We hire out inspection equipment to roofers, solar-plant operators and search teams.
We want to add a remotely piloted 8-inch FPV quadcopter with a thermal camera; renters will fly it hard and land it badly.

1. Volume is 5,000 a year. It is a middle-priced product: cost matters, but so does the life of each unit.
2. It uses 8-inch (203 mm) propellers. With antennas fitted and propellers free to turn, it fits a case bay of 550 x 550 x 250 mm.
3. It weighs at most 2.0 kg with its battery.
4. It takes our existing pack: 0.9 kg, 22.2 V (25.2 V full), 50 A lasting and 108 A for 2 s, with an XT60 plug and two 20 mm straps. Renters change it without tools.
5. For 2 s it can lift three times its ready-to-fly weight.
6. It carries our stocked thermal core: 21 x 21 x 31.5 mm, M2 threads in its sides, 5 V, composite video. Depot staff can set its view anywhere from level to 25 degrees up, and it stays there.
7. It carries our civil-band radios: a 5.8 GHz transmitter with a 170 mm antenna on an SMA jack, and a control receiver with a flat strip antenna, 223 x 9.5 x 1.2 mm. No antenna may reach the blades.
8. It survives a flat drop of 0.5 m onto a hard floor with nothing bent or broken.
9. Depot staff can replace a propeller or a damaged rotor support with hand tools and no soldering.
10. It works outdoors in dry weather from -10 to 40 °C.
11. A switch on the handset, or loss of the control signal, stops all rotors.
12. It is for camera work only, with no provision to carry or release loads.

# The design

## Loads behind the needs

The aircraft comes to 0.87 kg and the pack to 0.9 kg: 1.77 kg, or 17.4 N. Each rotor carries 4.35 N in the hover and 13 N at three times the weight. I size for 20 N a rotor.

For a hard landing I allow 20 g on the pack: 0.9 x 20 x 9.81 = 177 N. The 0.5 m drop brings 1.77 x 9.81 x 0.5 = 8.7 J.

## Keeping blades clear of body, battery and antennas

| Choice | Taken | Rejected, and why |
|---|---|---|
| Rotor spacing | 280 mm across, 238 mm fore and aft | 238 mm both ways leaves about 4 mm between blade and tail; 280 mm leaves about 25 mm |
| Battery | On the top deck | Under the belly it needs legs taller than the pack, or it lands first |
| Frame | Four separate arms | One plate is scrapped when one arm bends |
| Strip antenna | Under the rear blades, y = 175.5 mm | Behind the discs it sits over 40 mm further back on a longer tail |

The battery pad's top is 42.4 mm above the arms and the blades lie below 32 mm, so a pack that overhangs the deck stays above them. The belly has no mount.

## Arms: stiff in flight, replaceable after a crash

Each arm is 10 x 6 mm and reaches 142 mm from the clamp's edge to the motor. At 20 N the root sees 20 x 142 / 60 mm³ = 47 MPa, and the tip rises about 1.5 mm in aluminium 7075. Phenolic laminate, roughly a tenth as stiff, would bend about 15 mm. Carbon laminate would be lighter but dearer, and the mass limit doesn't require it.

Two 3 mm phenolic plates clamp the roots, with a centre key between them. The key and its four arms are cut from one plate and kept as a set, so the clamp meets no step. A brace on each side ties front arm to rear arm.

In a flat landing the feet push the arms up 5.3 mm before the belly's screw heads touch. That takes about 140 N a foot, and 140 x 114 / 60 = 266 MPa at the root, below yield at about 500 MPa. The four arms absorb only 1.5 J of the 8.7 J; the belly takes the rest.

## Torque for 20 N of thrust

The disc area is 0.0324 m². At 20 N the air passes it at √(20 / (2 x 1.2 x 0.0324)) = 16 m/s, which is 320 W ideal and about 535 W at the shaft for a propeller 60% efficient. At 300 turns a second that is 0.28 N m. A 900 rpm/V motor gives 0.0106 N m/A, so it draws 27 A; four draw 108 A, the pack's limit for 2 s. That is at 22.2 V: a full pack at 25.2 V could drive it towards 108 x (25.2 / 22.2)² = 139 A, so the firmware must cap the total at 108 A from the first instant, and at 50 A after 2 s.

The motor is rated at 0.2 N m, with a peak of 0.42 N m, so full throttle is for bursts only. At 50 A in all, thrust falls to about 12 N a rotor and torque to 0.17 N m, within the rating.

The propeller is clamped directly on the bell, with no gearing. Two 685 bearings carry the shaft. An O-ring preloads them, with a shim chosen for each motor.

## Holding the camera and the antennas

The core hangs between two side plates on two M2 pivot screws. Two more screws run in curved slots that stop the tilt at 0 and 30 degrees. Nylon washers under clamp hold the setting.

One tail moulding slides over the rear standoffs and carries both antennas. The strip enters from below into a slot shut toward the blades, and a screwed strap closes it.

## Materials and processes at 5,000 a year

| Pieces | Material | Process, and what it asks |
|---|---|---|
| Arms, key, top plate, braces | Aluminium 7075-T6 | Routed from plate, anodised; inside corners suit the cutter |
| Bottom, clamp and camera side plates, antenna strap | Phenolic laminate | Routed; insulates under the boards |
| Standoffs | Aluminium 6061-T6 | Turned from bar |
| Motor bases, bells | Aluminium 7075-T6 | Turned, then milled; critical seats share an axis |
| Flux rings | Mild steel | Turned from tube, plated |
| Shafts | Stainless 420 | Turned, hardened, ground |
| Propellers, tail holder | PA6-GF30 | Moulded with draft; bores finished by cutting |
| Feet; camera hood | PA6; ASA | Moulded |
| Lead covers | PVC | Extruded, sawn |
| Battery pad | EPDM | Pressed |
| Two controllers | FR4 | Etched, placed, reflowed |

Stators, magnets, bearings, radios, thermal core, plugs and fasteners are bought.

## Power and wiring

The XT60 plug sits in the top plate, behind the pack. Two 10 AWG leads run forward to the speed controller, whose underside is 6 mm above the insulating bottom plate. The flight controller stands above it on silicone grommets.

Each motor's three leads run through a closed duct taped to the arm. If the tape fails, the duct still holds the leads together. The receiver's plug has five ways, so it can't enter the transmitter's four-way 9 V socket.

## Assembly and depot work

1. Build and balance the motors; press the nuts into the bottom plate.
2. Clamp the key and arms between the plates; add standoffs, braces and feet.
3. Tape on the ducts, fit the motors and thread their leads.
4. Fit the speed controller and solder the motor leads from above, then fit the flight controller and radios.
5. Add tail, camera, top plate and video antenna. Test motor direction and signal loss, then fit the propellers.

A propeller comes off with one locknut. To change an arm, staff unscrew the motor, brace and root, peel off the duct with its leads still inside, and slide the arm out. For a rear arm they first take out the transmitter screw beside it, whose head stands in the arm's way.

## Check against the brief

| Need | Verdict |
|---|---|
| 5,000 a year, middle price, long life | Processes suit the volume; not costed, and life not shown: both must be worked out before release |
| 8-inch propellers, stocked core and radios | Fit met: 2 x 101.6 = 203 mm; core and washers 21 + 2 x 0.5 = 22 mm, the gap between the side plates; SMA jack, and a 1.3 mm slot for the 1.2 mm strip |
| 550 x 550 x 250 mm | Met: 483 wide, about 460 long, about 200 high |
| 2.0 kg | Met: 1.77 kg |
| Existing pack, no tools | Change met: straps and plug are reached from above. Current limits open until the firmware has its caps of 108 A, and 50 A after 2 s |
| Three times weight for 2 s | To be tested; 80 N estimated against 52 N |
| Camera level to 25 degrees | Range met: 0 to 30 degrees; hold to be tested |
| Antennas clear of blades | Met at rest: strip 5.6 mm below, video antenna over 30 mm inboard; flexing to be tested |
| 0.5 m flat drop | Missed: a stop at 20 g needs 25 mm of travel under a steady force, about 50 mm under one that climbs evenly; the feet give 5.3 mm, then the belly's screw heads strike. Before release, taller, cushioned feet must give that travel first, keep each arm below 263 N, pass the drop test and fit the 50 mm or so left in the case bay, which a springy cushion may overfill |
| Depot repair | Met for propellers and arms |
| -10 to 40 °C, dry | To be tested |
| Rotors stop on switch or signal loss | To be tested; firmware still to be written |
| Camera work only | Met: no mount or release |

Trade-offs I accept, save where something is still owed:

- A landing on one foot bends its arm for good at about 500 x 60 / 114 = 263 N, fifteen times the weight. Renters land badly, so the new feet must be sized for this landing too.
- A spare arm must match its set's thickness within 0.03 mm, so the depot stocks sets or measures arms.
- Changing a motor needs soldering.
- The arms' first vibration mode is estimated at 50 Hz; the flight control must be tuned around it.
- Thrust reaches the lower bearing through the O-ring, so the rotor may rise slightly at full throttle. The rise must be measured at 20 N; if the upper bearing loses its preload, a stiffer spring must replace the ring.
- The speed controller needs the rotors' wash above hover current, so long bench runs under load need a fan.
- The 60 A plug carries 108 A for 2 s; its maker has yet to be asked for a short-time rating that covers this.

One risk I don't accept: there is no fuse, and neither the sleeved poles nor the firmware's current limit can break a short that a crash has made. Before release the positive lead needs a fuse beside the plug that carries 50 A lasting and 108 A for 2 s, and breaks the pack's short-circuit current; that current must still be learned from the pack's maker, and the fuse's room checked in the 18 mm between the transmitter's fan and the top plate, which both leads already cross. The model doesn't have either change yet: it still has the feet that give 5.3 mm, and no fuse.

design.py (build123d, millimetres) builds the pieces and their assembly, and ends with product, the parts list, where each made piece names the folder of its shop programs. Its other words: bodies: what moves as one, the first standing still; joins: how the copies of a body hold; joints: a tree, each at 0 in the pose drawn; holds_by: the pair that keeps a setting, or hand, or load; stops: copies that meet at the end of a range; cables: drawn only; order: each copy with the way it comes from, and how far; show: about six seconds of the product at work; yearly: how many are made in a year; spec: the ratings, loads, sizes and flows of such a product; drives: what moves each axis; tools: tool points with their payload; balances: it walks, flies, swims or balances; tolerances: datums, sizes and fits that matter, by piece. Part 1 of 2:

FILE: design.py
"""8-inch FPV quadcopter with a thermal camera: an unarmed camera aircraft, nose toward -y, its left side toward +x."""

import math
from functools import cache

from build123d import *


# ---------------------------------------------------------------- heights and axes
ARM_TOP = 150  # on the display stand
ARM_T, DECK_T, CLAMP_T, TOP_T, SIDE_T = 6, 3, 3, 2, 2.5
BRACE_T = 3
STANDOFF_D, STANDOFF_H, STANDOFF_THREAD = 5, 35, 8
ARM_LOW = ARM_TOP - ARM_T
BELLY = ARM_LOW - CLAMP_T
DECK = ARM_TOP + DECK_T
CEILING = DECK + STANDOFF_H
ROOF = CEILING + TOP_T
MOTOR_X, MOTOR_Y, ARM_ANGLE = 140, 119, 35
# Each rotor: its side, its end, its hand (1 anticlockwise from above) and the bearing of one blade.
ROTORS = {"front left": (1, -1, -1, 93), "front right": (-1, -1, 1, 87), "rear right": (-1, 1, -1, 274), "rear left": (1, 1, 1, 270)}
CORNERS = [rotor[:2] for rotor in ROTORS.values()]
M2_CLEAR, M25_CLEAR, M3_CLEAR, M3_TAP, CLINCH_HOLE = 2.2, 2.7, 3.2, 2.5, 4.2

# ---------------------------------------------------------------- frame; outlines are (x, y) or (x, y, corner radius)
CORNER_R, WINDOW_R = 2, 1.2
FRONT_POST, MID_POST, REAR_POST = (16.5, -88), (9.5, 35), (10, 99)
ROOT_SCREWS = [(20, 33.5), (11, 26)]
STACK_PITCH, VTX_Y = 30.5, 61  # the 30.5 mm board standard
MOTOR_PCD, SHAFT_RELIEF = 19, 8  # the 19 mm motor foot, M3
ARM_W = 10
ARM_TIP = [(-15.5, 6.2, 3), (-8.5, 12, 4), (0, 9, 5), (8, 11.7, 4), (13, 9, 12), (20, 5.5, 12), (24.5, 2, 1)]  # along and across the arm, from the motor
ARM_LUG = [(-43, ARM_W / 2, 3), (-35.5, 13, 3), (-21.5, 13, 3), (-16.5, 5.5, 2)]
ARM_WINDOW = [(12.5, -5), (21.5, 0), (12.5, 5)]
ARM_ROOT = [(22.5, 28, 8), (11, 20), (3, 24), (3, 37), (7, 40), (17, 40, 8)]
ROOT_START = -138
BRACE_SCREWS, BRACE_SCREW_OFF = (-24, -32), 9
BRACE_HALF = [(115, 95.9, 3), (129.5, 106, 3.5), (130, 95, 20), (122.5, 32, 60)]
BRACE_WINDOW = [(122.8, 71), (125.6, 71), (128, 90), (122.8, 89)]
KEY_HALF = [(2.9, 34), (2.9, 23.9, 1.6), (11, 19.9, 1.6), (14.5, 22.3), (19.5, 19), (19.5, 11.5), (11, 7, 4)]
KEY_WINDOW, CLAMP_BORE = (16, 35, 5), 14
LOBE = [(19.5, 22, 6), (27.5, 32.5, 3), (21.5, 41, 3)]
CLAMP_HALF = [(16, 0, 20), (19.5, 11, 6), *LOBE, (6, 40, 4)]
DECK_FRONT = [(0, -107.5, 3), (6.5, -103, 3), (12, -110, 2.5), (16, -106, 4), (22, -90, 5), (17, -79, 6), (17, -43, 3)]
DECK_REAR = [(19.5, 43, 2), (19.5, 49, 4), (17, 54, 5), (17, 69, 5), (20.5, 76, 5), (15, 85, 6), (15, 101, 3), (10, 104.5, 3), (0, 101, 8)]
DECK_WINDOWS = [(-70, 12, 14), (0, 14, 14), (VTX_Y, 16, 20)]  # y, width, length
TOP_HALF = [(0, -87, 10), (10.3, -90.5, 5), (10.5, -97, 1), (14, -97, 1), (21, -88, 4), (15.5, -81, 3), (15.5, -50, 20), (16.3, -35, 6), (13.5, -28, 4),
            (13.5, 27, 4), (16.6, 33, 5), (11.3, 80, 5), (15.3, 89, 4), (13.5, 101, 3), (9.5, 104.5, 2), (6, 102, 2)]
TOP_FRONT_SLOT = [(0, -80.5), (4, -76.5), (4, -50), (0, -45.5)]
TOP_REAR_SLOT = [(0, 44), (8.2, 48), (4.2, 73, 3), (0, 76.5, 3)]
TOP_WINDOW, TOP_WINDOW_PITCH = (15, 24, 4), 28  # two, under the battery pad
SIDE_GAP, TAB_PLAY, DOGBONE_D = 22, 0.1, 2.1
SIDE_H = STANDOFF_H + 0.05  # proud of the standoffs, so that the top plate clamps the side plates
SIDE_X = (SIDE_GAP + SIDE_T) / 2
TOP_TAB, LOW_TAB = (-84.5, 5), (-96, 9)  # middle and length
SIDE_FRONT = [(-96, SIDE_H, 2), (-108, 30, 6), (-113, 23, 8), (-113, 10, 8), (-105, 0, 1)]  # y, height over the bottom plate
SIDE_REAR = [(-73, 0, 1), (-80, 17, 12), (-77, SIDE_H, 1)]
COVER_W, COVER_H, COVER_WALL, COVER_EDGE, COVER_FROM, COVER_L = 9, 6.5, 1, 0.8, -31, 110
TAPE_W, TAPE_T = 8, 1  # foam tape, the seam under each cover: 30 C of cooling shears it by 9%, under 0.1 MPa
LEAD_LEVEL = TAPE_T + COVER_WALL + 1.2  # of the motor leads, over the arm
SLEEVE_W, SLEEVE_H, SLEEVE_WALL, SLEEVE_FROM, SLEEVE_L = 8.4, 3.2, 0.4, -17.5, 9.5
FOOT_L, FOOT_W, FOOT_H, FOOT_OFF, FOOT_WALL, FOOT_DRAFT = 29, 10.4, 10, -0.7, 2, 3
EAR_L, EAR_W, EAR_H, INSERT_D, INSERT_L = 17.6, 13.6, 7, 4, 4  # M3 heat-set inserts
PEG_D, PEG_H, PEG_HOLE, PEG_PITCH, BRACE_PEG_OFF = 1.8, 2, 2, 26.8, 11.8  # two pegs set each foot on its arm, and a third sets the brace on the foot
BRACE_MIDDLE = sum(BRACE_SCREWS) / 2
PAD_W, PAD_L, PAD_T, STUD, STUD_H, STUD_PITCH = 24.5, 62, 2, 1.4, 0.4, 3  # the pad stands above the screw heads
PLUG_Y, PLUG_W, PLUG_D, PLUG_KEY, PLUG_PINS, PLUG_SCREWS = 87, 15.5, 8.1, 2.5, 7.2, 21.5  # XT60 panel plug
PLUG_FLANGE, PLUG_BACK, PLUG_PLAY, PLUG_SINK = (27, 10, 4), -8, 0.1, 4.7  # its screws are countersunk, DIN 965 M2.5
CUP_D, CUP_END, CUP_LEAD = 4.4, -13.5, -11.2  # the solder cups, and the level at which the leads leave them
CUP_SLEEVE_WALL, CUP_SLEEVE_REACH = 0.9, 11

# ---------------------------------------------------------------- motor, size 2812; heights from the arm's upper face
SHAFT_D, SHAFT_TIP, SHAFT_END, THREAD_FROM, PRESS = 5, 41, 0, 30, 0.02
COLLAR_D, COLLAR_T, TIP_BORE, TIP_DEPTH, END_THREAD, PROP_SEAT_PLAY = 6.8, 1, 2.5, 6, 7, 0.02
JOURNAL_D, CORD = SHAFT_D - 0.01, 1  # the rotor slides out of its bearings; an O-ring, squeezed by a fifth, preloads them
SHIM_D, SHIM_T = 7, 0.2  # chosen for each motor from 0.1 to 0.5 in steps of 0.05, to leave the O-ring 0.8
BEARING_D, BEARING_W, INNER_D, OUTER_BORE = 11, 5, 6.9, 7.3  # bearing 685
LOW_BEARING, HIGH_BEARING, LAND_D, BEARING_SEAT = 1, 13.5, 9.5, BEARING_D - 0.01
TUBE_D, SHOULDER_D, TUBE_TOP = 13, 15, HIGH_BEARING + BEARING_W
STATOR_SEAT, SEAT_TO, PILOT_D = TUBE_D + 0.04, 12, TUBE_D - 0.02  # the stator is tight only below the upper bearing
BASE_D, BASE_FLAT_D, BASE_T, BASE_TIP_T = 26, 23, 4, 2.5
BASE_GAP = [(7.7, 0, 2.7), (10.8, 4.4, 3), (13.2, 10.8, 2.7), (21, 10.8, 2.7)]  # half the gap between two legs
STATOR_D, STACK_H, STACK_FROM, TEETH = 28, 12, 6.8, 12
YOKE_D, TOOTH_W, SHOE_T, SLOT_MOUTH, END_TURN = 16.4, 2.4, 0.8, 1.6, 1.8
COIL_FROM, COIL_TO, COIL_W = 8.8, 12.7, 4.6
POLES, AIR_GAP, MAGNET_ARC, GLUE_LINE = 14, 0.2, 21, 0.02
COMB_H, COMB_ARC = 1.5, 360 / POLES - MAGNET_ARC - 0.4  # the teeth on the bell that space the magnets
BELL_D, RING_BORE, RING_FROM, RING_TO = 33.5, 30.5, 6.5, 20.8  # the ring is thick enough to carry the magnets' flux
RIM_TOP, PROP_SEAT, SEAT_D, BELL_HUB_D, SPIGOT_BORE, WEB_UNDER = 22.6, 24.5, 13, 9, 28.8, 21.2
SPOKES, SPOKE_W, WINDOW_FROM, WINDOW_TO, SPOKE_R = 6, 2, 7.2, 14.3, 1.6
EDGE = 0.3  # lead-in chamfers

# ---------------------------------------------------------------- propeller, 8 x 4 x 3
PROP_R, BLADES, HUB_D, HUB_H, HUB_DRAFT, BLADE_LAND = 101.6, 3, 15, 7, 1, 0.6
HUB_POCKETS, POCKET_AT, POCKET_D, POCKET_DEPTH = 6, 5, 2.4, 5
# Radius, leading edge, trailing edge, rise from trailing to leading edge, thickness, camber.
BLADE = [(5, 4.2, -4.2, 2.8, 3, 0), (14, 6.3, -6.4, 5.4, 2.7, 0.3), (23, 7.9, -7.9, 7.2, 2.3, 0.6), (32, 8.8, -7.9, 7.4, 2, 0.7),
         (41, 9.4, -7.1, 6.5, 1.8, 0.7), (50, 9.7, -6.2, 5.1, 1.6, 0.7), (59, 9.5, -5.3, 4.1, 1.5, 0.6), (68, 9, -4.5, 3.2, 1.4, 0.5),
         (77, 8.1, -3.9, 2.5, 1.3, 0.4), (86, 6.8, -3.4, 1.9, 1.2, 0.3), (95, 5, -3, 1.4, 1.1, 0.2), (104, 2.6, -2.7, 0.8, 1, 0.1)]
TIP_ROUND = 4
NUT_FLATS, NUT_HEX, NUT_H, NUT_FLANGE = 8, 4.7, 7.1, (11.8, 1)  # DIN 6926 M5

# ---------------------------------------------------------------- camera; its z is the line of sight, from the pivot
PIVOT_Y, PIVOT_Z, TILT, TILT_MAX, LOCK_R = -97, ARM_TOP + 22, 10, 30, 7
CORE_W, CORE_BACK, CORE_FRONT, LENS_D, LENS_FRONT, GLASS_D = 21, -18.5, 3.5, 14, 13, 9  # the 21 x 21 x 31.5 thermal core
HOOD_BACK, HOOD_FACE, HOOD_FRONT, HOOD_WALL = (21.5, 24.4, 1.4), (20.9, 22.6, 4.4), 17, 1.7  # width, height, corner cut
CORE_SOCKET_UP, CORE_SOCKET_DEPTH = 5, 3.3
MOUTH_D, MOUTH_STEP, FUNNEL_D, THROAT_D, CHEEK_W, CHEEK_BACK = 18, 0.7, 15.4, 11, 18.4, -14
CHEEK_SCREWS = [(4.5, -9), (-4.5, -9)]  # x and z, in the lower cheek

# ---------------------------------------------------------------- tail; heights from the bottom plate's upper face
TAIL_LOW = [(13.6, 98), (15, 117), (15, 122), (10.2, 146), (10.2, 181.5)]
TAIL_HIGH = [(10.6, 100), (12, 117), (12, 122), (8.8, 146), (8.8, 180.7)]
TAIL_WALL, TAIL_ROOF, RAIL_TOP, RAIL_LOW, RAIL_GAP, RAIL_FROM = 2, 2.5, 20, 4, 9.5, 144
TAIL_THROAT, TAIL_WINDOW, TAIL_KNEE, TAIL_SLEEVE_D, TAIL_BORE = 10, (6, 103.6, 117), 124, (9.4, 8.2), STANDOFF_D + 0.1  # the window: half width, from y, to y
TAIL_BACK, RAIL_BACK, TAIL_SHOULDER = 8.2, 7.2, 25  # half widths of the back, and the lean of the shoulders below it
TAIL_CLIP = (10.4, 13.2, 150, 168, 17)  # root x, outer x, from y, to y, height
SMA_Y, SMA_H, SMA_TILT, SMA_HOLE, SMA_THREAD, SMA_FLATS = 137, 28, 30, 6.5, 6.35, 8  # SMA bulkhead, 1/4-36
KEY_RIB = (1.7, 10, 2.2)  # thickness, length and depth of the two ribs that hold the jack's hexagon
DIPOLE_Y, DIPOLE_L, DIPOLE_W, DIPOLE_T, DIPOLE_TOP = 175.5, 223, 9.5, 1.2, 17
DIPOLE_SLOT = (1.3, 1.6)  # at its roof and at its mouth, which faces down, away from the blades
DIPOLE_FEED = (4.8, 2, 7)  # the moulded feed point lies between the two bosses and stops the dipole sideways
# A strap clamp shuts the slot from below: its heels rest on two ribs, and two screws press its toe on the dipole with about 140 N
STRAP_T, STRAP_W, STRAP_FROM, STRAP_TO, STRAP_FORK = 3, 15.2, 162.5, 178.8, (4.4, 168.5)  # the fork: half width, and its root's y
STRAP_SCREW, STRAP_HOLE, STRAP_PILOT, STRAP_BOSS, STRAP_TAKE_UP = (4.9, 172.3), 2.4, 1.8, 4.6, 0.5
HEEL_X, HEEL_Y, HEEL_T = 5.2, 164.3, 1.3
STEM = [(0, 0, 26), (-0.8, 0, 66), (-4.6, 0, 110), (-11.4, 5, 150)]  # hand-formed coaxial stem, from the jack's seat
STEM_D, CAP_D, CAP_RIM, CAP_H, NECK_H = 4, 35, 5, 13, 9

# ---------------------------------------------------------------- boards and radios
BOARD_T, BOARD_HOLE, GROMMET_D, NUT_T, STACK_SPACER = 1.6, 4, 6, 2.4, 4
GROMMET_LIP = 1.6  # squeezed from 2: the locknuts are run down until two turns of thread stand out
ESC_W, ESC_L, FC_W, BOARD_R = 45, 56, 38, 3
GROMMET_H = BOARD_T + 2 * GROMMET_LIP
ESC_RISER = 2  # keeps every part under the speed controller 2.4 or more from the plate, the press nuts and the arm screws' tips
ESC_Z = DECK + NUT_T + ESC_RISER + GROMMET_LIP
FC_Z = ESC_Z + GROMMET_H + STACK_SPACER
ESC_TAB = (34, 3.5)  # at the rear, for the supply leads and the shunts
PHASE_X, PHASE_Y, BATTERY_PAD = 20.5, (22.6, 8.7, 2.9), (4.7, 27.4)  # solder pads
BATTERY_PAD_SIZE = (5.8, 6.4)  # leaves 3.6 of bare laminate between the poles
BATTERY_HOLE, PHASE_HOLE, CAP_HOLE = 3.8, 1.3, 1.1  # for 10, 18 and 20 AWG
ESC_MOUTH_Y, CAP_PAD = -27.5, (7.6, -26.2)
CAN_Y, CAN_D, CAN_L, CAN_LEADS, CAN_LEGS, CAN_TIE_Y = -43, 16, 25, 7.5, 1.5, -55
CAN_LEG_D, LEG_SLEEVE_WALL, LEG_SLEEVE_L = 0.8, 0.4, 4.5
LEAD_D, BATTERY_LEAD_D, CAN_LEAD_D, SIGNAL_D, COAX_D, THIN_COAX_D = 2.2, 5, 1.7, 0.9, 1.8, 1.1
# The receiver's plug has a fifth, empty way, so that it cannot enter the 9 V video socket beside it
FC_SOCKETS = {"stack": (8, -4.8, -1), "camera": (3, 6.5, -1), "video": (4, -5.5, 1), "receiver": (5, 5, 1)}  # JST SH: ways, x, end
SH_DEPTH, SH_H, SH_PLUG, SH_MOUTH, USB = 4.3, 2.9, 2, 2.7, (8.94, 7.3, 3.2)
VTX_W, VTX_SPACER, VTX_T, FIN_H, FAN_W, FAN_H = 36, 3, 6, 2, 24, 6
VTX_SOCKET = (-15, -4)
RX_Y, RX_SIZE, TIE_W, TIE_T, TIE_SLOT = 87, (11, 13, 4.5), 2.5, 1, (4.6, 2.2)

# ---------------------------------------------------------------- display stand
STAND_T, STAND_BLEND, TRAY, TRAY_Y = 13, 3, (52, 68, 12), -20
TRAY_SLOT, TRAY_SLOT_AT = (20, 3), (22, -36)
STAND_FOOT = [(0, -41, 18), (24, -53, 20), (80, -53, 3), (62, -42, 12), (15, -21, 22), (21, 28, 17)]
STAND_TOE = [(72, 0), (71, 6, 6), (56, 11, 30), (20, STAND_T, 60)]  # x, height
STAND_HEEL = [(-12, STAND_T + 2), (-12, STAND_T), (-5, STAND_T, 30), (18, 9, 10), (30, 5), (30, STAND_T + 2)]  # y, height: what is cut away above it
COLUMN_Y, FLARE = -25, [(12, 40, 34), (15, 30, 28), (21, 23, 23), (29, 19, 21), (38, 18, 20)]  # height, width, depth
COLUMN = [FLARE[-1], (85, 18, 20), (130, 20, 22)]

ON_FLOOR = (Align.CENTER, Align.CENTER, Align.MIN)
HANGING = (Align.CENTER, Align.CENTER, Align.MAX)
FLIP = Rot(180, 0, 0)


# ================================================================ sketches and places
def profile(corners, radius=0):
    """A closed outline; each corner has its own radius, or the common one."""
    with BuildSketch() as sketch:
        Polygon(*[c[:2] for c in corners], align=None)
        for x, y, *own in corners:
            if size := own[0] if own else radius:
                fillet(sketch.vertices().sort_by_distance((x, y, 0))[0], size)
    face = sketch.face()
    return face if face.normal_at().Z > 0 else -face


def across_x(half):
    """An outline's half, and its mirror image about x = 0."""
    return [*half, *[(-x, y, *r) for x, y, *r in reversed(half) if x]]


def across_y(half):
    return [*half, *[(x, -y, *r) for x, y, *r in reversed(half) if y]]


def pair(x, y):
    return [(x, y), (-x, y)]


def four(x, y):
    return [(side * x, end * y) for side, end in CORNERS]


def from_arm(along, across, side=1, end=1):
    """A point given from the motor's axis, outward along its arm and across toward the brace."""
    c, s = math.cos(math.radians(ARM_ANGLE)), math.sin(math.radians(ARM_ANGLE))
    return side * (MOTOR_X + along * c + across * s), end * (MOTOR_Y + along * s - across * c)


def to_arm(x, y, *radius):
    c, s = math.cos(math.radians(ARM_ANGLE)), math.sin(math.radians(ARM_ANGLE))
    return (x - MOTOR_X) * c + (y - MOTOR_Y) * s, (x - MOTOR_X) * s - (y - MOTOR_Y) * c, *radius


def on_arm(side, end, height=0):
    """At the motor's axis, with x pointing out along the arm."""
    bearing = end * (ARM_ANGLE if side > 0 else 180 - ARM_ANGLE)
    return Pos(side * MOTOR_X, end * MOTOR_Y, ARM_TOP + height) * Rot(0, 0, bearing)


def on_rotor(name, height=0):
    side, end, _, bearing = ROTORS[name]
    return Pos(side * MOTOR_X, end * MOTOR_Y, ARM_TOP + height) * Rot(0, 0, bearing)


def tab_slot(x, y, length):
    """The slot for a side plate's tab. The reliefs for its square corners go sideways, so that the slot's ends locate it."""
    width, length = SIDE_T + TAB_PLAY, length + TAB_PLAY
    with BuildSketch() as sketch:
        with Locations((x, y)):
            Rectangle(width, length)
            with GridLocations(1, length - DOGBONE_D, 1, 2):
                SlotOverall(width + DOGBONE_D, DOGBONE_D)
    return sketch.sketch


def turned(points):
    """A solid of revolution about z, from its half section (radius, height)."""
    with BuildPart() as part:
        revolve(Plane.XZ * profile(points), Axis.Z)
    return part.part


def across_tail(points, width=60):
    """A side view (y, height), drawn out across the tail."""
    with BuildPart() as part:
        extrude(Plane.YZ * profile(points), width / 2, both=True)
    return part.part


def tapered(low, high, z0, z1):
    """A drafted prism between two outlines."""
    with BuildPart() as part:
        loft([Pos(0, 0, z0) * profile(low), Pos(0, 0, z1) * profile(high)], ruled=True)
    return part.part


def oblong(x0, x1, y0, y1):
    return [(x0, y0), (x1, y0), (x1, y1), (x0, y1)]


STACK_HOLES = four(STACK_PITCH / 2, STACK_PITCH / 2)
VTX_HOLES = [(x, y + VTX_Y) for x, y in STACK_HOLES]
ROOT_HOLES = [spot for screw in ROOT_SCREWS for spot in four(*screw)]
END_POSTS = pair(*FRONT_POST) + pair(*REAR_POST)
POSTS = four(*MID_POST) + END_POSTS
MOTOR_HOLES = [(MOTOR_PCD / 2 * math.cos(a), MOTOR_PCD / 2 * math.sin(a)) for a in map(math.radians, range(45, 360, 90))]
BRACE_HOLES = [from_arm(along, BRACE_SCREW_OFF, side, end) for side, end in CORNERS for along in BRACE_SCREWS]
FOOT_SCREWS, FOOT_PEGS = pair(BRACE_SCREWS[0] - BRACE_MIDDLE, BRACE_SCREW_OFF), pair(PEG_PITCH / 2, FOOT_OFF)
PLUG_HOLES = pair(PLUG_SCREWS / 2, PLUG_Y)
CAMERA = Pos(0, PIVOT_Y, PIVOT_Z) * Rot(90 - TILT, 0, 0)
CORE_SOCKET = Pos(0, CORE_SOCKET_UP, CORE_BACK + CORE_SOCKET_DEPTH - SH_DEPTH) * Rot(-90, 0, 0) * Pos(0, 0, -SH_H / 2)
TRANSMITTER = Pos(0, VTX_Y, DECK + VTX_SPACER)
TRANSMITTER_SOCKET = TRANSMITTER * Pos(*VTX_SOCKET, VTX_T + SH_DEPTH) * Rot(0, 0, 90) * Rot(90, 0, 0) * Pos(0, 0, -SH_H / 2)
SMA_SEAT = Pos(0, SMA_Y, SMA_H) * Rot(-SMA_TILT, 0, 0)
JACK = Pos(0, 0, DECK) * SMA_SEAT


def plug_outline(play=0):
    """The keyed outline of an XT60 plug."""
    x, y = PLUG_W / 2 + play, PLUG_D / 2 + play
    return across_y([(x, y), (PLUG_KEY - x, y), (-x, y - PLUG_KEY)])


# ================================================================ frame
def make_arm():
    """One piece for all four corners: two of them lie on their backs."""
    plain_side = [(along, -across, r) for along, across, r in ARM_TIP]
    outline = [(ROOT_START, ARM_W / 2, 20), *[to_arm(*c) for c in ARM_ROOT], (ROOT_START, -ARM_W / 2, 20), (-22, -ARM_W / 2, 10),
               *plain_side, *reversed(ARM_TIP[1:]), *reversed(ARM_LUG)]
    with BuildPart() as arm:
        with BuildSketch():
            add(profile(outline, CORNER_R))
            add(profile(ARM_WINDOW, 1.6), mode=Mode.SUBTRACT)
            Circle(SHAFT_RELIEF / 2, mode=Mode.SUBTRACT)
            with Locations(*MOTOR_HOLES, *[(along, BRACE_SCREW_OFF) for along in BRACE_SCREWS], *[to_arm(*s) for s in (*ROOT_SCREWS, MID_POST)]):
                Circle(M3_CLEAR / 2, mode=Mode.SUBTRACT)
            with Locations(*[(BRACE_MIDDLE + x, y) for x, y in FOOT_PEGS]):
                Circle(PEG_HOLE / 2, mode=Mode.SUBTRACT)
        extrude(amount=ARM_T / 2, both=True)
    return arm.part


def make_centre_key():
    """Fills the room between the four arm roots, which meet it when an arm is knocked. It is cut from the same plate as its four arms
    and kept with them as a set, so that all five are equally thick within 0.03 and the two plates clamp them alike"""
    with BuildPart() as key:
        with BuildSketch():
            add(profile(across_x(across_y(KEY_HALF)), CORNER_R))
            RectangleRounded(*KEY_WINDOW, mode=Mode.SUBTRACT)
            with Locations(*STACK_HOLES):
                Circle(M3_CLEAR / 2, mode=Mode.SUBTRACT)
        extrude(amount=ARM_T)
    return key.part


def make_clamp_plate():
    with BuildPart() as plate:
        with BuildSketch():
            add(profile(across_x([(x, -y, r) for x, y, r in reversed(CLAMP_HALF[1:])] + CLAMP_HALF)))
            Circle(CLAMP_BORE / 2, mode=Mode.SUBTRACT)
            with Locations(*STACK_HOLES, *ROOT_HOLES, *four(*MID_POST)):
                Circle(M3_CLEAR / 2, mode=Mode.SUBTRACT)
        extrude(amount=CLAMP_T)
    return plate.part


def make_bottom_plate():
    half = [*DECK_FRONT, *[(x, -y, r) for x, y, r in reversed(LOBE)], *LOBE[:2], (*LOBE[2][:2], 10), *DECK_REAR]
    with BuildPart() as plate:
        with BuildSketch():
            add(profile(across_x(half)))
            for y, width, length in DECK_WINDOWS:
                with Locations((0, y)):
                    RectangleRounded(width, length, 4, mode=Mode.SUBTRACT)
            for x, y in pair(SIDE_X, LOW_TAB[0]):
                add(tab_slot(x, y, LOW_TAB[1]), mode=Mode.SUBTRACT)
            with Locations(*pair(RX_SIZE[0] / 2 + TIE_T, RX_Y), *pair(CAN_D / 2 + TIE_T, CAN_TIE_Y)):
                SlotOverall(*TIE_SLOT, rotation=90, mode=Mode.SUBTRACT)
            with Locations(*STACK_HOLES, *VTX_HOLES, *POSTS):
                Circle(M3_CLEAR / 2, mode=Mode.SUBTRACT)
            with Locations(*ROOT_HOLES):
                Circle(CLINCH_HOLE / 2, mode=Mode.SUBTRACT)
        extrude(amount=DECK_T)
    return plate.part


def make_top_plate():
    with BuildPart() as plate:
        with BuildSketch():
            add(profile(across_x(TOP_HALF)))
            for slot in (TOP_FRONT_SLOT, TOP_REAR_SLOT):
                add(profile(across_x(slot), WINDOW_R), mode=Mode.SUBTRACT)
            with GridLocations(1, TOP_WINDOW_PITCH, 1, 2):
                RectangleRounded(*TOP_WINDOW, mode=Mode.SUBTRACT)
            for x, y in pair(SIDE_X, TOP_TAB[0]):
                add(tab_slot(x, y, TOP_TAB[1]), mode=Mode.SUBTRACT)
            with Locations((0, PLUG_Y)):
                add(profile(plug_outline(PLUG_PLAY), 1.1), mode=Mode.SUBTRACT)
            with Locations(*POSTS):
                Circle(M3_CLEAR / 2, mode=Mode.SUBTRACT)
        extrude(amount=TOP_T)
        with Locations(*[(x, y, TOP_T) for x, y in PLUG_HOLES]):
            CounterSinkHole(M25_CLEAR / 2, PLUG_SINK / 2, counter_sink_angle=90)
    return plate.part


def make_side_brace():
    """Drawn where the left one lies; the right one is the same, turned round."""
    with BuildPart() as brace:
        with BuildSketch():
            add(profile(across_y(BRACE_HALF)))
            for end in (1, -1):
                add(profile([(x, end * y) for x, y in BRACE_WINDOW], WINDOW_R), mode=Mode.SUBTRACT)
            with Locations(*[spot for spot in BRACE_HOLES if spot[0] > 0]):
                Circle(M3_CLEAR / 2, mode=Mode.SUBTRACT)
            with Locations(*[from_arm(BRACE_MIDDLE, BRACE_PEG_OFF, 1, end) for end in (1, -1)]):
                Circle(PEG_HOLE / 2, mode=Mode.SUBTRACT)
        extrude(amount=BRACE_T)
    return brace.part


def make_camera_side_plate():
    """Lies flat: x runs along the aircraft, y up from the bottom plate. The curved slot's ends stop the camera."""
    pivot = (PIVOT_Y, PIVOT_Z - DECK)
    overrun = math.degrees((M2_CLEAR - 2) / 2 / LOCK_R)
    with BuildPart() as plate:
        with BuildSketch():
            add(profile(SIDE_FRONT + SIDE_REAR))
            for (middle, length), root, height in ((TOP_TAB, SIDE_H, STANDOFF_H + TOP_T - SIDE_H), (LOW_TAB, 0, -DECK_T)):
                with Locations((middle, root)):
                    Rectangle(length, 2 * abs(height))
                with Locations(*[(middle + way * (length + DOGBONE_D) / 2, root) for way in (1, -1)]):
                    Circle(DOGBONE_D / 2, mode=Mode.SUBTRACT)
            with Locations(pivot):
                Circle(M2_CLEAR / 2, mode=Mode.SUBTRACT)
            with BuildLine(mode=Mode.PRIVATE) as swing:
                CenterArc(pivot, LOCK_R, 270 - TILT_MAX + overrun, TILT_MAX - 2 * overrun)
            SlotArc(swing.edge(), M2_CLEAR, mode=Mode.SUBTRACT)
        extrude(amount=SIDE_T / 2, both=True)
    return plate.part


def make_standoff():
    r, h, drilled = STANDOFF_D / 2, STANDOFF_H, STANDOFF_THREAD + 2
    with BuildPart() as post:
        Cylinder(r, h, align=ON_FLOOR)
        chamfer(post.edges().filter_by(GeomType.CIRCLE), 0.2)
        for end in (Pos(0, 0, 0), Pos(0, 0, h) * FLIP):
            add(end * tapped_hole(STANDOFF_THREAD, drilled), mode=Mode.SUBTRACT)
    return post.part


def tapped_hole(thread, drilled):
    """A blind M3 hole, entering at z = 0 toward +z."""
    return turned([(0, 0), (1.5, 0), (1.5, thread), (M3_TAP / 2, thread), (M3_TAP / 2, drilled), (0, drilled + 0.3 * M3_TAP)])


def cover_section(inset=0):
    """The cover's outside, or its bore so far within."""
    half, top, edge = COVER_W / 2 - inset, COVER_H - inset, COVER_EDGE - inset / 2
    return across_x([(half, inset), (half, top - edge), (half - edge, top)])


def make_lead_cover():
    """A closed duct along x. A motor's three leads are threaded through it, so that it stays captive on them and they come out without breaking its bond."""
    with BuildPart() as cover:
        with BuildSketch(Plane.YZ):
            add(profile(cover_section()))
            add(profile(cover_section(COVER_WALL)), mode=Mode.SUBTRACT)
        extrude(amount=COVER_L)
    return cover.part


def foot_core():
    """What the mould's core takes out of the foot: the hollow of the skid and the step for the brace."""
    with BuildPart() as core:
        with BuildSketch(Plane.XY.offset(1)):
            with Locations((0, FOOT_OFF)):
                SlotOverall(FOOT_L - 2 * FOOT_WALL, FOOT_W - 2 * FOOT_WALL - 0.6)
        extrude(amount=FOOT_WALL - FOOT_H - 1, taper=FOOT_DRAFT)
        step = FOOT_OFF + FOOT_W / 2 - 0.3
        add(tapered(oblong(-FOOT_L, FOOT_L, step + 0.15, 20), oblong(-FOOT_L, FOOT_L, step, 20), -BRACE_T, 1))
    return core.part


def make_foot():
    """A skid under the arm, with an ear under the brace for its two threaded inserts; z = 0 is the arm's underside."""
    with BuildPart() as foot:
        with BuildSketch():
            with Locations((0, FOOT_OFF)):
                SlotOverall(FOOT_L, FOOT_W)
        extrude(amount=-FOOT_H, taper=FOOT_DRAFT)
        fillet(foot.faces().sort_by(Axis.Z)[0].edges(), 2.5)
        with BuildSketch():
            with Locations((0, EAR_W / 2)):
                RectangleRounded(EAR_L, EAR_W, 4.4)
        extrude(amount=-EAR_H, taper=1)
        add(foot_core(), mode=Mode.SUBTRACT)
        with Locations(*FOOT_SCREWS):
            Hole(INSERT_D / 2)
        with Locations(*FOOT_PEGS, (0, BRACE_PEG_OFF, -BRACE_T)):
            add(turned([(0, 0), (PEG_D / 2, 0), (PEG_D / 2, PEG_H - EDGE), (PEG_D / 2 - EDGE, PEG_H), (0, PEG_H)]))
    return foot.part


def make_battery_pad():
    columns, rows = int((PAD_W - 2) // STUD_PITCH) + 1, int((PAD_L - 2) // STUD_PITCH)
    studs = [*GridLocations(STUD_PITCH, STUD_PITCH, columns, rows), *GridLocations(STUD_PITCH, STUD_PITCH, columns - 1, rows - 1)]
    with BuildPart() as pad:
        with BuildSketch():
            RectangleRounded(PAD_W, PAD_L, 1)
        extrude(amount=PAD_T)
        with Locations(*studs):
            Box(STUD, STUD, PAD_T + STUD_H, rotation=(0, 0, 45), align=ON_FLOOR)
    return pad.part


# ================================================================ camera
def octagon(width, height, cut, inset=0):
    x, y, cut = width / 2 - inset, height / 2 - inset, cut - 0.6 * inset
    return across_x(across_y([(x - cut, y), (x, y - cut)]))


def hood_core():
    """The room round the lens barrel, behind the hood's conical mouth."""
    ring = MOUTH_D / 2 - 1
    with BuildPart() as core:
        add(tapered(octagon(*HOOD_BACK, HOOD_WALL), octagon(*HOOD_FACE, HOOD_WALL), CORE_FRONT, HOOD_FRONT))
        add(turned([(0, LENS_FRONT + 0.3), (ring, LENS_FRONT + 0.3), (2 * ring, HOOD_FRONT), (2 * ring, HOOD_FRONT + 1), (0, HOOD_FRONT + 1)]), mode=Mode.SUBTRACT)
    return core.part


def housing_moulding():
    """A hood over the lens, with two cheeks that reach back above and below the core."""
    inner, outer, lean = CORE_W / 2 + 0.05, HOOD_BACK[1] / 2, 0.16
    with BuildPart() as housing:
        add(tapered(octagon(*HOOD_BACK), octagon(*HOOD_FACE), CORE_FRONT, HOOD_FRONT))
        add(hood_core(), mode=Mode.SUBTRACT)
        add(turned([(0, LENS_FRONT), (THROAT_D / 2, LENS_FRONT), (THROAT_D / 2, LENS_FRONT + 1.3), (FUNNEL_D / 2, HOOD_FRONT - MOUTH_STEP),
                    (MOUTH_D / 2 - 0.1, HOOD_FRONT - MOUTH_STEP), (MOUTH_D / 2, HOOD_FRONT), (0, HOOD_FRONT)]), mode=Mode.SUBTRACT)
        for way in (1, -1):
            add(tapered(oblong(0.5 - CHEEK_W / 2, CHEEK_W / 2 - 0.5, way * (inner + lean), way * (outer - lean)),
                        oblong(-CHEEK_W / 2, CHEEK_W / 2, way * inner, way * outer), CHEEK_BACK, CORE_FRONT))
    return housing.part


def make_camera_housing():
    with BuildPart() as housing:
        add(housing_moulding())
        with Locations(*CORE_CHEEK_SCREWS):
            Cylinder(M2_CLEAR / 2, CORE_W, align=ON_FLOOR, mode=Mode.SUBTRACT)
    return housing.part


CORE_SIDE_SCREWS = [Pos(0, y, 0) * Rot(0, way * 90, 0) for y in (0, -LOCK_R) for way in (1, -1)]
CORE_CHEEK_SCREWS = [Pos(x, 0, z) * Rot(90, 0, 0) for x, z in CHEEK_SCREWS]
CORE_THREAD = 4


def make_thermal_core():
    with BuildPart() as core:
        with BuildSketch(Plane.XY.offset(CORE_BACK)):
            RectangleRounded(CORE_W, CORE_W, 1)
        extrude(amount=CORE_FRONT - CORE_BACK)
        with Locations((0, 0, CORE_FRONT)):
            Cylinder(LENS_D / 2, LENS_FRONT - CORE_FRONT, align=ON_FLOOR)
        with Locations((0, 0, LENS_FRONT)):
            add(turned([(0, 0), (0, -2), (GLASS_D / 2, -2), (GLASS_D / 2, -1.15), (GLASS_D / 2 - 0.5, -0.9), (GLASS_D / 2 - 0.5, 0)]), mode=Mode.SUBTRACT)
        with Locations(CORE_SOCKET):
            add(signal_plug(FC_SOCKETS["camera"][0]), mode=Mode.SUBTRACT)
        with Locations(*[place * Pos(0, 0, CORE_W / 2) for place in CORE_SIDE_SCREWS + CORE_CHEEK_SCREWS]):
            Cylinder(1, CORE_THREAD, align=HANGING, mode=Mode.SUBTRACT)
    return core.part


def make_lens():
    with BuildPart() as lens:
        with BuildSketch(Plane.XZ):
            with BuildLine():
                Polyline((0, 0), (0, -2), (GLASS_D / 2, -2), (GLASS_D / 2, -1.2))
                TangentArc((0, 0), (GLASS_D / 2, -1.2), tangent=(1, 0))
            make_face()
        revolve(axis=Axis.Z)
    return lens.part


# ================================================================ tail
def on_slope(height, under=0):
    """Where the sloping back, or a level so far under it, has this height."""
    return SMA_Y + (SMA_H - under / math.cos(math.radians(SMA_TILT)) - height) / math.tan(math.radians(SMA_TILT)), height


def tail_roof(under=0):
    """All that lies above the tail's back, or above a level so far under it."""
    return across_tail([(80, STANDOFF_H - under), on_slope(STANDOFF_H - under, under), on_slope(RAIL_TOP - under, under), (200, RAIL_TOP - under), (200, 60), (80, 60)])


def tail_gable(inset=0):
    """All that lies between the two leaning shoulders, or so far inside them."""
    lean, inset = math.tan(math.radians(TAIL_SHOULDER)), inset / math.cos(math.radians(TAIL_SHOULDER))
    stations = [(80, STANDOFF_H, TAIL_BACK), (*on_slope(STANDOFF_H), TAIL_BACK), (*on_slope(RAIL_TOP), RAIL_BACK), (200, RAIL_TOP, RAIL_BACK)]
    with BuildPart() as gable:
        loft([Plane.XZ.offset(-y) * profile(across_x([(half - inset + lean * (top - z), z) for z in (-1, top + 1)])) for y, top, half in stations], ruled=True)
    return gable.part


@cache
def tail_skin():
    with BuildPart() as skin:
        add(tapered(across_x(TAIL_LOW), across_x(TAIL_HIGH), 0, STANDOFF_H))
        add(tail_roof(), mode=Mode.SUBTRACT)
        add(tail_gable(), mode=Mode.INTERSECT)
        with Locations(*pair(*REAR_POST)):
            Cone(TAIL_SLEEVE_D[0] / 2, TAIL_SLEEVE_D[1] / 2, STANDOFF_H, align=ON_FLOOR)
        root, outer, start, stop, height = TAIL_CLIP
        for side in (1, -1):
            add(tapered(oblong(side * (root - 2), side * (outer - 1), start + 1, stop - 1), oblong(side * (root - 2), side * (outer - 1), start + 1.2, stop - 1.2), 0, height - 8))
            add(tapered(oblong(side * (outer - 1.7), side * outer, start, stop), oblong(side * (outer - 1.5), side * (outer - 0.3), start + 1.5, stop - 1.5), 0, height))
    return skin.part


def key_ribs():
    """Under the sloping back, one beside each of two flats of the jack's hexagon."""
    thick, length, depth = KEY_RIB
    inner, y = SMA_FLATS / 2 + 0.02, (SMA_SEAT * Pos(0, 0, -TAIL_ROOF)).position.Y
    with BuildPart() as ribs:
        for side in (1, -1):
            add(tapered(oblong(side * (inner + 0.15), side * (inner + thick - 0.15), y - length / 2, y + length / 2),
                        oblong(side * inner, side * (inner + thick), y - length / 2 - 0.3, y + length / 2 + 0.3), SMA_H - 10, SMA_H + 3))
        add(tail_roof(TAIL_ROOF + depth), mode=Mode.INTERSECT)
    return ribs.part


STRAP_TOP, RAIL_TO = DIPOLE_TOP - DIPOLE_W, STRAP_SCREW[1] + STRAP_BOSS / 2


def strap_seats():
    """Under each rail a screw boss and a rib for the clamp's heel, and across both the saddle that the dipole is pressed against."""
    (x, y), r, wall, draft = STRAP_SCREW, STRAP_BOSS / 2, TAIL_LOW[-1][0], 0.12
    boss = lambda side, more: [(side * (x - r - more), y - r - more, r), (side * wall, y - r - more), (side * wall, y + r + more), (side * (x - r - more), y + r + more)]
    heel = lambda side, more: oblong(side * (HEEL_X - more), side * wall, HEEL_Y - HEEL_T / 2 - more, HEEL_Y + HEEL_T / 2 + more)
    with BuildPart() as seats:
        for side in (1, -1):
            add(tapered(boss(side, 0), boss(side, draft), STRAP_TOP + STRAP_TAKE_UP, RAIL_TOP + 1))
            add(tapered(heel(side, 0), heel(side, draft), STRAP_TOP, RAIL_TOP))
        add(across_tail([(RAIL_TO - 0.2, DIPOLE_TOP), (DIPOLE_Y + DIPOLE_T, DIPOLE_TOP), (DIPOLE_Y + DIPOLE_T + 1, RAIL_TOP + 1), (RAIL_TO - 0.5, RAIL_TOP + 1)], 2 * wall))
        with Locations(*[(*spot, STRAP_TOP) for spot in pair(x, y)]):
            Cone(STRAP_PILOT / 2 + 0.05, STRAP_PILOT / 2 - 0.05, DIPOLE_W, align=ON_FLOOR, mode=Mode.SUBTRACT)
    return seats.part


def dipole_slot():
    """Through both rails, shut above and open below, with a lead-in."""
    roof, mouth = DIPOLE_SLOT
    half = [(mouth / 2 + 2 * EDGE, RAIL_LOW - 1), (mouth / 2, RAIL_LOW + 1), (roof / 2, DIPOLE_TOP)]
    return across_tail([(DIPOLE_Y + y, z) for y, z in across_x(half)])


@cache
def tail_core():
    """What the mould's core takes out of the tail holder from below."""
    window, start, stop = TAIL_WINDOW
    inside = lambda rows, first: across_x([(rows[0][0] - TAIL_WALL + 0.3, first), *[(x - TAIL_WALL, y) for x, y in rows[1:-1]], (rows[-1][0] - TAIL_WALL, rows[-1][1] - TAIL_WALL)])
    with BuildPart() as core:
        add(tapered(inside(TAIL_LOW, start), inside(TAIL_HIGH, start + 0.7), 0, STANDOFF_H))
        add(tail_roof(TAIL_ROOF), mode=Mode.SUBTRACT)
        add(tail_gable(TAIL_WALL), mode=Mode.INTERSECT)
        add(tapered(oblong(-window - 0.4, window + 0.4, start + 0.5, stop), oblong(-window, window, start + 0.9, stop - 0.4), 0, STANDOFF_H + 1))
        add(tapered(oblong(-TAIL_THROAT / 2, TAIL_THROAT / 2, 90, stop - 2), oblong(0.4 - TAIL_THROAT / 2, TAIL_THROAT / 2 - 0.4, 90, stop - 2), 0, STANDOFF_H + 1))
        add(tapered(oblong(-RAIL_GAP / 2 - 0.4, RAIL_GAP / 2 + 0.4, RAIL_FROM - 0.4, DIPOLE_Y), oblong(-RAIL_GAP / 2, RAIL_GAP / 2, RAIL_FROM, DIPOLE_Y - 0.4), 0, SMA_H))
        add(across_tail([(TAIL_KNEE, 0), (RAIL_FROM, RAIL_LOW), (200, RAIL_LOW), (200, 0)]))
        add(dipole_slot())
        with Locations(*pair(*REAR_POST)):
            Cone(TAIL_BORE / 2 - 0.15, TAIL_BORE / 2 - 0.5, STANDOFF_H, align=ON_FLOOR)
        add(key_ribs(), mode=Mode.SUBTRACT)
        add(strap_seats(), mode=Mode.SUBTRACT)
    return core.part


def make_tail_holder():
    """Slides over the rear standoffs; carries the antenna jack on its back, and the dipole, which is clamped in from below, at its end."""
    with BuildPart() as holder:
        add(tail_skin())
        add(tail_core(), mode=Mode.SUBTRACT)
        with Locations(*pair(*REAR_POST)):
            Hole(TAIL_BORE / 2)
        with Locations(SMA_SEAT):
            Cylinder(SMA_HOLE / 2, 3 * TAIL_ROOF, mode=Mode.SUBTRACT)
    return holder.part


def make_dipole_clamp():
    """Lies between the tail holder's walls, under the dipole; its forked end is the heel"""
    fork, root = STRAP_FORK
    with BuildPart() as strap:
        with BuildSketch():
            add(profile(across_x([(fork, root, 2), (fork, STRAP_FROM), (STRAP_W / 2, STRAP_FROM), (STRAP_W / 2, STRAP_TO)]), 1))
            with Locations(*pair(*STRAP_SCREW)):
                Circle(STRAP_HOLE / 2, mode=Mode.SUBTRACT)
        extrude(amount=STRAP_T)
    return strap.part


# ================================================================ motor
BASE_SECTION = [(BEARING_SEAT / 2 + EDGE, 0), (BASE_D / 2, 0), (BASE_D / 2, BASE_TIP_T), (BASE_FLAT_D / 2, BASE_T), (SHOULDER_D / 2, BASE_T, 0.2),
                (SHOULDER_D / 2, STACK_FROM), (STATOR_SEAT / 2, STACK_FROM), (STATOR_SEAT / 2, SEAT_TO - EDGE), (PILOT_D / 2, SEAT_TO),
                (PILOT_D / 2, TUBE_TOP - EDGE), (PILOT_D / 2 - EDGE, TUBE_TOP),
                (BEARING_SEAT / 2 + EDGE, TUBE_TOP), (BEARING_SEAT / 2, TUBE_TOP - EDGE), (BEARING_SEAT / 2, HIGH_BEARING), (LAND_D / 2, HIGH_BEARING),
                (LAND_D / 2, LOW_BEARING + BEARING_W), (BEARING_SEAT / 2, LOW_BEARING + BEARING_W), (BEARING_SEAT / 2, EDGE)]


def base_gap():
    """The gap between two legs of the motor base, through which the leads leave."""
    return profile(across_y(BASE_GAP))


def make_motor_base():
    with BuildPart() as base:
        add(turned(BASE_SECTION))
        with BuildSketch():
            with PolarLocations(0, 4):
                add(base_gap())
            with Locations(*MOTOR_HOLES):
                Circle(3 / 2)
        extrude(amount=BASE_T, mode=Mode.SUBTRACT)
    return base.part


def bell_window():
    """The opening between two spokes."""
    half = math.radians(180 / SPOKES)
    apex = SPOKE_W / 2 / math.sin(half)
    with BuildSketch() as window:
        Circle(WINDOW_TO)
        Polygon((apex, 0), (apex + BELL_D, -BELL_D * math.tan(half)), (apex + BELL_D, BELL_D * math.tan(half)), align=None, mode=Mode.INTERSECT)
        Circle(WINDOW_FROM, mode=Mode.SUBTRACT)
        fillet(window.vertices(), SPOKE_R)
    return window.face()


HUB_UNDER, MAGNET_TOP, SPIGOT_D = TUBE_TOP + COLLAR_T, STACK_FROM + STACK_H, RING_BORE - 2 * GLUE_LINE
SPIGOT_END, NOTCH_ARC = MAGNET_TOP - COMB_H, 360 / POLES - COMB_ARC

def make_bell():
    """The spigot ends in a comb, with a notch for each magnet."""
    section = [(SHAFT_D / 2 + EDGE, HUB_UNDER), (BELL_HUB_D / 2, HUB_UNDER), (BELL_HUB_D / 2, WEB_UNDER), (SPIGOT_BORE / 2, WEB_UNDER), (SPIGOT_BORE / 2, SPIGOT_END),
               (SPIGOT_D / 2 - EDGE, SPIGOT_END), (SPIGOT_D / 2, SPIGOT_END + EDGE), (SPIGOT_D / 2, RING_TO), (BELL_D / 2, RING_TO), (BELL_D / 2, RIM_TOP - 0.8),
               (BELL_D / 2 - 0.8, RIM_TOP), (SEAT_D / 2 + 0.7, PROP_SEAT - 0.7), (SEAT_D / 2, PROP_SEAT), (SHAFT_D / 2, PROP_SEAT), (SHAFT_D / 2, HUB_UNDER + EDGE)]
    with BuildPart() as bell:
        add(turned(section))
        with BuildSketch():
            with PolarLocations(0, SPOKES):
                add(bell_window())
        extrude(amount=PROP_SEAT, mode=Mode.SUBTRACT)
        with BuildSketch():
            with PolarLocations(0, POLES):
                Polygon(*across_y([(r, r * math.tan(math.radians(NOTCH_ARC / 2))) for r in (BELL_D / 2, BELL_HUB_D)]), align=None)
        extrude(amount=MAGNET_TOP, mode=Mode.SUBTRACT)
    return bell.part


def make_flux_ring():
    with BuildPart() as ring:
        with BuildSketch(Plane.XY.offset(RING_FROM)):
            Circle(BELL_D / 2)
            Circle(RING_BORE / 2, mode=Mode.SUBTRACT)
        extrude(amount=RING_TO - RING_FROM)
    return ring.part


def make_shaft():
    """The collar lies between the upper bearing and the bell; the top takes the M5 propeller nut."""
    r, journal, seat = SHAFT_D / 2, JOURNAL_D / 2, (SHAFT_D - PROP_SEAT_PLAY) / 2
    with BuildPart() as shaft:
        add(turned([(0, SHAFT_END), (r - EDGE, SHAFT_END), (journal, SHAFT_END + EDGE), (journal, TUBE_TOP), (COLLAR_D / 2, TUBE_TOP), (COLLAR_D / 2, HUB_UNDER),
                    (r + PRESS / 2, HUB_UNDER), (r + PRESS / 2, PROP_SEAT - 0.5), (seat, PROP_SEAT - 0.2), (seat, THREAD_FROM), (r, THREAD_FROM),
                    (r, SHAFT_TIP - 0.5), (r - 0.5, SHAFT_TIP), (TIP_BORE / 2, SHAFT_TIP), (TIP_BORE / 2, SHAFT_TIP - TIP_DEPTH), (0, SHAFT_TIP - TIP_DEPTH - 0.3 * TIP_BORE)]))
        add(Pos(0, 0, SHAFT_END) * tapped_hole(END_THREAD, END_THREAD + 2), mode=Mode.SUBTRACT)
    return shaft.part


def make_stator():
    with BuildPart() as stator:
        with BuildSketch(Plane.XY.offset(STACK_FROM)):
            Circle(STATOR_D / 2)
            Circle(STATOR_D / 2 - SHOE_T, mode=Mode.SUBTRACT)
            with PolarLocations(STATOR_D / 2, TEETH, start_angle=180 / TEETH):
                Rectangle(4 * SHOE_T, SLOT_MOUTH, mode=Mode.SUBTRACT)
            with PolarLocations(0, TEETH):
                Rectangle(STATOR_D / 2 - SHOE_T / 2, TOOTH_W, align=(Align.MIN, Align.CENTER))
            Circle(YOKE_D / 2)
            Circle(TUBE_D / 2, mode=Mode.SUBTRACT)
        extrude(amount=STACK_H)
    return stator.part


def make_winding():
    """A coil on each tooth, and the ring of wires that links them."""
    with BuildPart() as coil:
        with BuildSketch(Plane.YZ.offset(COIL_FROM)):
            with Locations((0, STACK_FROM + STACK_H / 2)):
                RectangleRounded(COIL_W, STACK_H + 2 * END_TURN, END_TURN)
                Rectangle(TOOTH_W, STACK_H, mode=Mode.SUBTRACT)
        extrude(amount=COIL_TO - COIL_FROM)
    with BuildPart() as winding:
        with PolarLocations(0, TEETH):
            add(coil.part)
        with BuildSketch(Plane.XY.offset(STACK_FROM - 1.3)):
            Circle(COIL_FROM + 0.6)
            Circle(YOKE_D / 2, mode=Mode.SUBTRACT)
        extrude(amount=1)
    return winding.part


def make_magnet():
    with BuildPart() as magnet:
        revolve(Plane.XZ * profile(oblong(STATOR_D / 2 + AIR_GAP, SPIGOT_D / 2, STACK_FROM, MAGNET_TOP)), Axis.Z, MAGNET_ARC)
    return magnet.part


# ================================================================ propeller
def blade_line(row, hand, skin):
    """Points from the leading to the trailing edge at one radius: skin 1 the upper face, -1 the lower, 0 the mean line."""
    r, lead, trail, rise, thick, camber = row
    points = []
    for t in (0, 0.12, 0.3, 0.5, 0.75, 1):
        fullness = 6.75 * t * (1 - t) ** 2 * 0.6 + 4 * t * (1 - t) * 0.4
        mean = HUB_H / 2 + rise * (0.5 - t) + camber * (4 * t * (1 - t) - 0.5)
        points.append((r, hand * (lead + (trail - lead) * t), mean + skin * (BLADE_LAND + (thick - BLADE_LAND) * fullness) / 2))
    return points


def blade_section(row, hand):
    upper, lower = blade_line(row, hand, 1), blade_line(row, hand, -1)
    return Face(Wire([Edge.make_spline([Vector(p) for p in upper], parameters=list(range(6))), Edge.make_line(upper[-1], lower[-1]),
                      Edge.make_spline([Vector(p) for p in lower[::-1]], parameters=list(range(6))), Edge.make_line(lower[0], upper[0])]))


def propeller(hand):
    """Three twisted blades on a cored hub; hand 1 lifts when it turns anticlockwise, seen from above."""
    tip_lead = BLADE[-2][1]
    with BuildPart() as blade:
        loft([blade_section(row, hand) for row in BLADE])
        tip = [(PROP_R, -hand * 10), (PROP_R, hand * (tip_lead - TIP_ROUND), TIP_ROUND), (PROP_R - 2 * TIP_ROUND, hand * (tip_lead + TIP_ROUND)), (PROP_R + 10, hand * 10), (PROP_R + 10, -hand * 10)]
        extrude(profile(tip), 2 * HUB_H, both=True, mode=Mode.SUBTRACT)
    lean = HUB_H / 2 * math.tan(math.radians(HUB_DRAFT))
    with BuildPart() as prop:
        hub = [(SHAFT_D / 2 + EDGE, 0), (HUB_D / 2 - lean, 0), (HUB_D / 2, HUB_H / 2), (HUB_D / 2 - lean, HUB_H, 0.6), (SHAFT_D / 2, HUB_H), (SHAFT_D / 2, EDGE)]
        add(turned(hub).rotate(Axis.Z, 60))
        with PolarLocations(0, BLADES):
            add(blade.part)
        with PolarLocations(POCKET_AT, HUB_POCKETS, start_angle=180 / HUB_POCKETS):
            Cone(POCKET_D / 2, POCKET_D / 2 - 0.1, POCKET_DEPTH, align=ON_FLOOR, mode=Mode.SUBTRACT)
    return prop.part


def make_propeller_ccw():
    return propeller(1)


def make_propeller_cw():
    return propeller(-1)


# ================================================================ boards
ESC_OUTLINE = across_x([(ESC_W / 2, -ESC_L / 2), (ESC_W / 2, ESC_L / 2), (ESC_TAB[0] / 2, ESC_L / 2, 1), (ESC_TAB[0] / 2, ESC_L / 2 + ESC_TAB[1], 1)])
FC_OUTLINE = oblong(-FC_W / 2, FC_W / 2, -FC_W / 2, FC_W / 2)


def bare_board(outline, wire_holes=()):
    with BuildPart() as board:
        with BuildSketch():
            add(profile(outline, BOARD_R))
            with Locations(*STACK_HOLES):
                Circle(BOARD_HOLE / 2, mode=Mode.SUBTRACT)
            for d, spots in wire_holes:
                with Locations(*spots):
                    Circle(d / 2, mode=Mode.SUBTRACT)
        extrude(amount=BOARD_T)
    return board.part


def make_speed_controller():
    return bare_board(ESC_OUTLINE, [(BATTERY_HOLE, pair(*BATTERY_PAD)), (CAP_HOLE, pair(*CAP_PAD)), (PHASE_HOLE, [spot for y in PHASE_Y for spot in four(PHASE_X, y)])])


def make_flight_controller():
    return bare_board(FC_OUTLINE)


# ================================================================ bought parts
def tube(outside, bore, height):
    with BuildPart() as part:
        Cylinder(outside / 2, height, align=ON_FLOOR)
        Hole(bore / 2)
    return part.part


@cache
def screw(d, length):
    """ISO 7380 button head; ISO 7045 pan head in M2."""
    head, high, rim, key = {2: (4, 1.6, 0.7, 1.3), 3: (5.7, 1.65, 0.25, 2)}[d]
    with BuildPart() as part:
        with BuildSketch(Plane.XZ):
            with BuildLine():
                Polyline((0.2 * head, high), (0, high), (0, -length), (0.38 * d, -length), (d / 2, 0.12 * d - length), (d / 2, 0), (head / 2, 0), (head / 2, rim))
                RadiusArc((head / 2, rim), (0.2 * head, high), -0.55 * head)
            make_face()
        revolve(axis=Axis.Z)
        with BuildSketch(Plane.XY.offset(high)):
            if d == 2:
                Rectangle(key + 0.2, 0.5)
                Rectangle(0.5, key + 0.2)
            else:
                RegularPolygon(key / 2, 6, major_radius=False)
        extrude(amount=-0.6 * high, mode=Mode.SUBTRACT)
    return part.part


def make_plug_screw():
    """DIN 965 M2.5 x 6, with a hexagon socket; z = 0 is the top of its head."""
    r, length = 2.5 / 2, 6
    with BuildPart() as part:
        add(turned([(0, 0), (0, -length), (r - EDGE, -length), (r, EDGE - length), (r, r - PLUG_SINK / 2), (PLUG_SINK / 2, 0)]))
        with BuildSketch():
            RegularPolygon(1.5 / 2, 6, major_radius=False)
        extrude(amount=-1, mode=Mode.SUBTRACT)
    return part.part


def make_clamp_screw():
    """Pan-head thread-forming screw 2.2 x 9.5."""
    r, length, point, head, high = 2.2 / 2, 9.5, 1.76, 4.2, 1.83
    with BuildPart() as part:
        add(turned([(0, high), (0, -length), (0.2, -length), (r, point - length), (r, 0), (head / 2, 0), (head / 2, high, 0.9)]))
        with BuildSketch(Plane.XY.offset(high)):
            Rectangle(1.6, 0.5)
            Rectangle(0.5, 1.6)
        extrude(amount=-1, mode=Mode.SUBTRACT)
    return part.part


def nut(d, flats, height, collar=0):
    """A hexagon nut; with a collar, a nylon-insert one."""
    with BuildPart() as part:
        with BuildSketch():
            RegularPolygon(flats / 2, 6, major_radius=False)
        extrude(amount=height)
        if collar:
            with Locations((0, 0, height)):
                Cone(0.47 * flats, 0.4 * flats, collar, align=ON_FLOOR)
        Hole(d / 2)
    return part.part


def make_propeller_locknut():
    flange, rim = NUT_FLANGE
    with BuildPart() as part:
        add(nut(SHAFT_D, NUT_FLATS, NUT_HEX, NUT_H - NUT_HEX))
        add(turned([(SHAFT_D / 2, 0), (flange / 2, 0), (flange / 2, rim), (SHAFT_D / 2, 2 * rim)]))
    return part.part


def make_brace_insert():
    with BuildPart() as insert:
        Cylinder(INSERT_D / 2, INSERT_L, align=HANGING)
        Hole(3 / 2)
    return insert.part


def make_press_nut():
    return turned([(1.5, -0.9), (CLINCH_HOLE / 2, -0.9), (CLINCH_HOLE / 2, 0), (3.15, 0), (3.15, 1.5), (1.5, 1.5)])


def make_grommet():
    r, waist, top = GROMMET_D / 2, BOARD_HOLE / 2, BOARD_T + GROMMET_LIP
    return turned([(1.5, -GROMMET_LIP), (r, -GROMMET_LIP), (r, 0), (waist, 0), (waist, BOARD_T), (r, BOARD_T), (r, top), (1.5, top)])


def make_cover_tape():
    with BuildPart() as tape:
        Box(COVER_L, TAPE_W, TAPE_T, align=(Align.MIN, Align.CENTER, Align.MIN))
    return tape.part


def make_lead_sleeve():
    with BuildPart() as sleeve:
        with BuildSketch(Plane.YZ):
            RectangleRounded(SLEEVE_W, SLEEVE_H, 1.2)
            RectangleRounded(SLEEVE_W - 2 * SLEEVE_WALL, SLEEVE_H - 2 * SLEEVE_WALL, 0.8, mode=Mode.SUBTRACT)
        extrude(amount=-SLEEVE_L)
    return sleeve.part


def make_battery_plug():
    """XT60 panel plug; z = 0 is the face of its flange."""
    length, width, thick = PLUG_FLANGE
    with BuildPart() as plug:
        extrude(Pos(0, 0, PLUG_BACK) * profile(plug_outline(), 1), TOP_T + 2 - PLUG_BACK)
        with BuildSketch():
            RectangleRounded(length, width, 3)
        extrude(amount=-thick)
        extrude(Pos(0, 0, -3) * profile(plug_outline(-0.9), 0.6), 8, mode=Mode.SUBTRACT)
        with Locations(*[(x, 0, PLUG_BACK) for x, _ in pair(PLUG_PINS / 2, 0)]):
            Cylinder(1.75, 11, align=ON_FLOOR, mode=Mode.SUBTRACT)
        with Locations(*pair(PLUG_SCREWS / 2, 0)):
            Hole(2.5 / 2)
    return plug.part
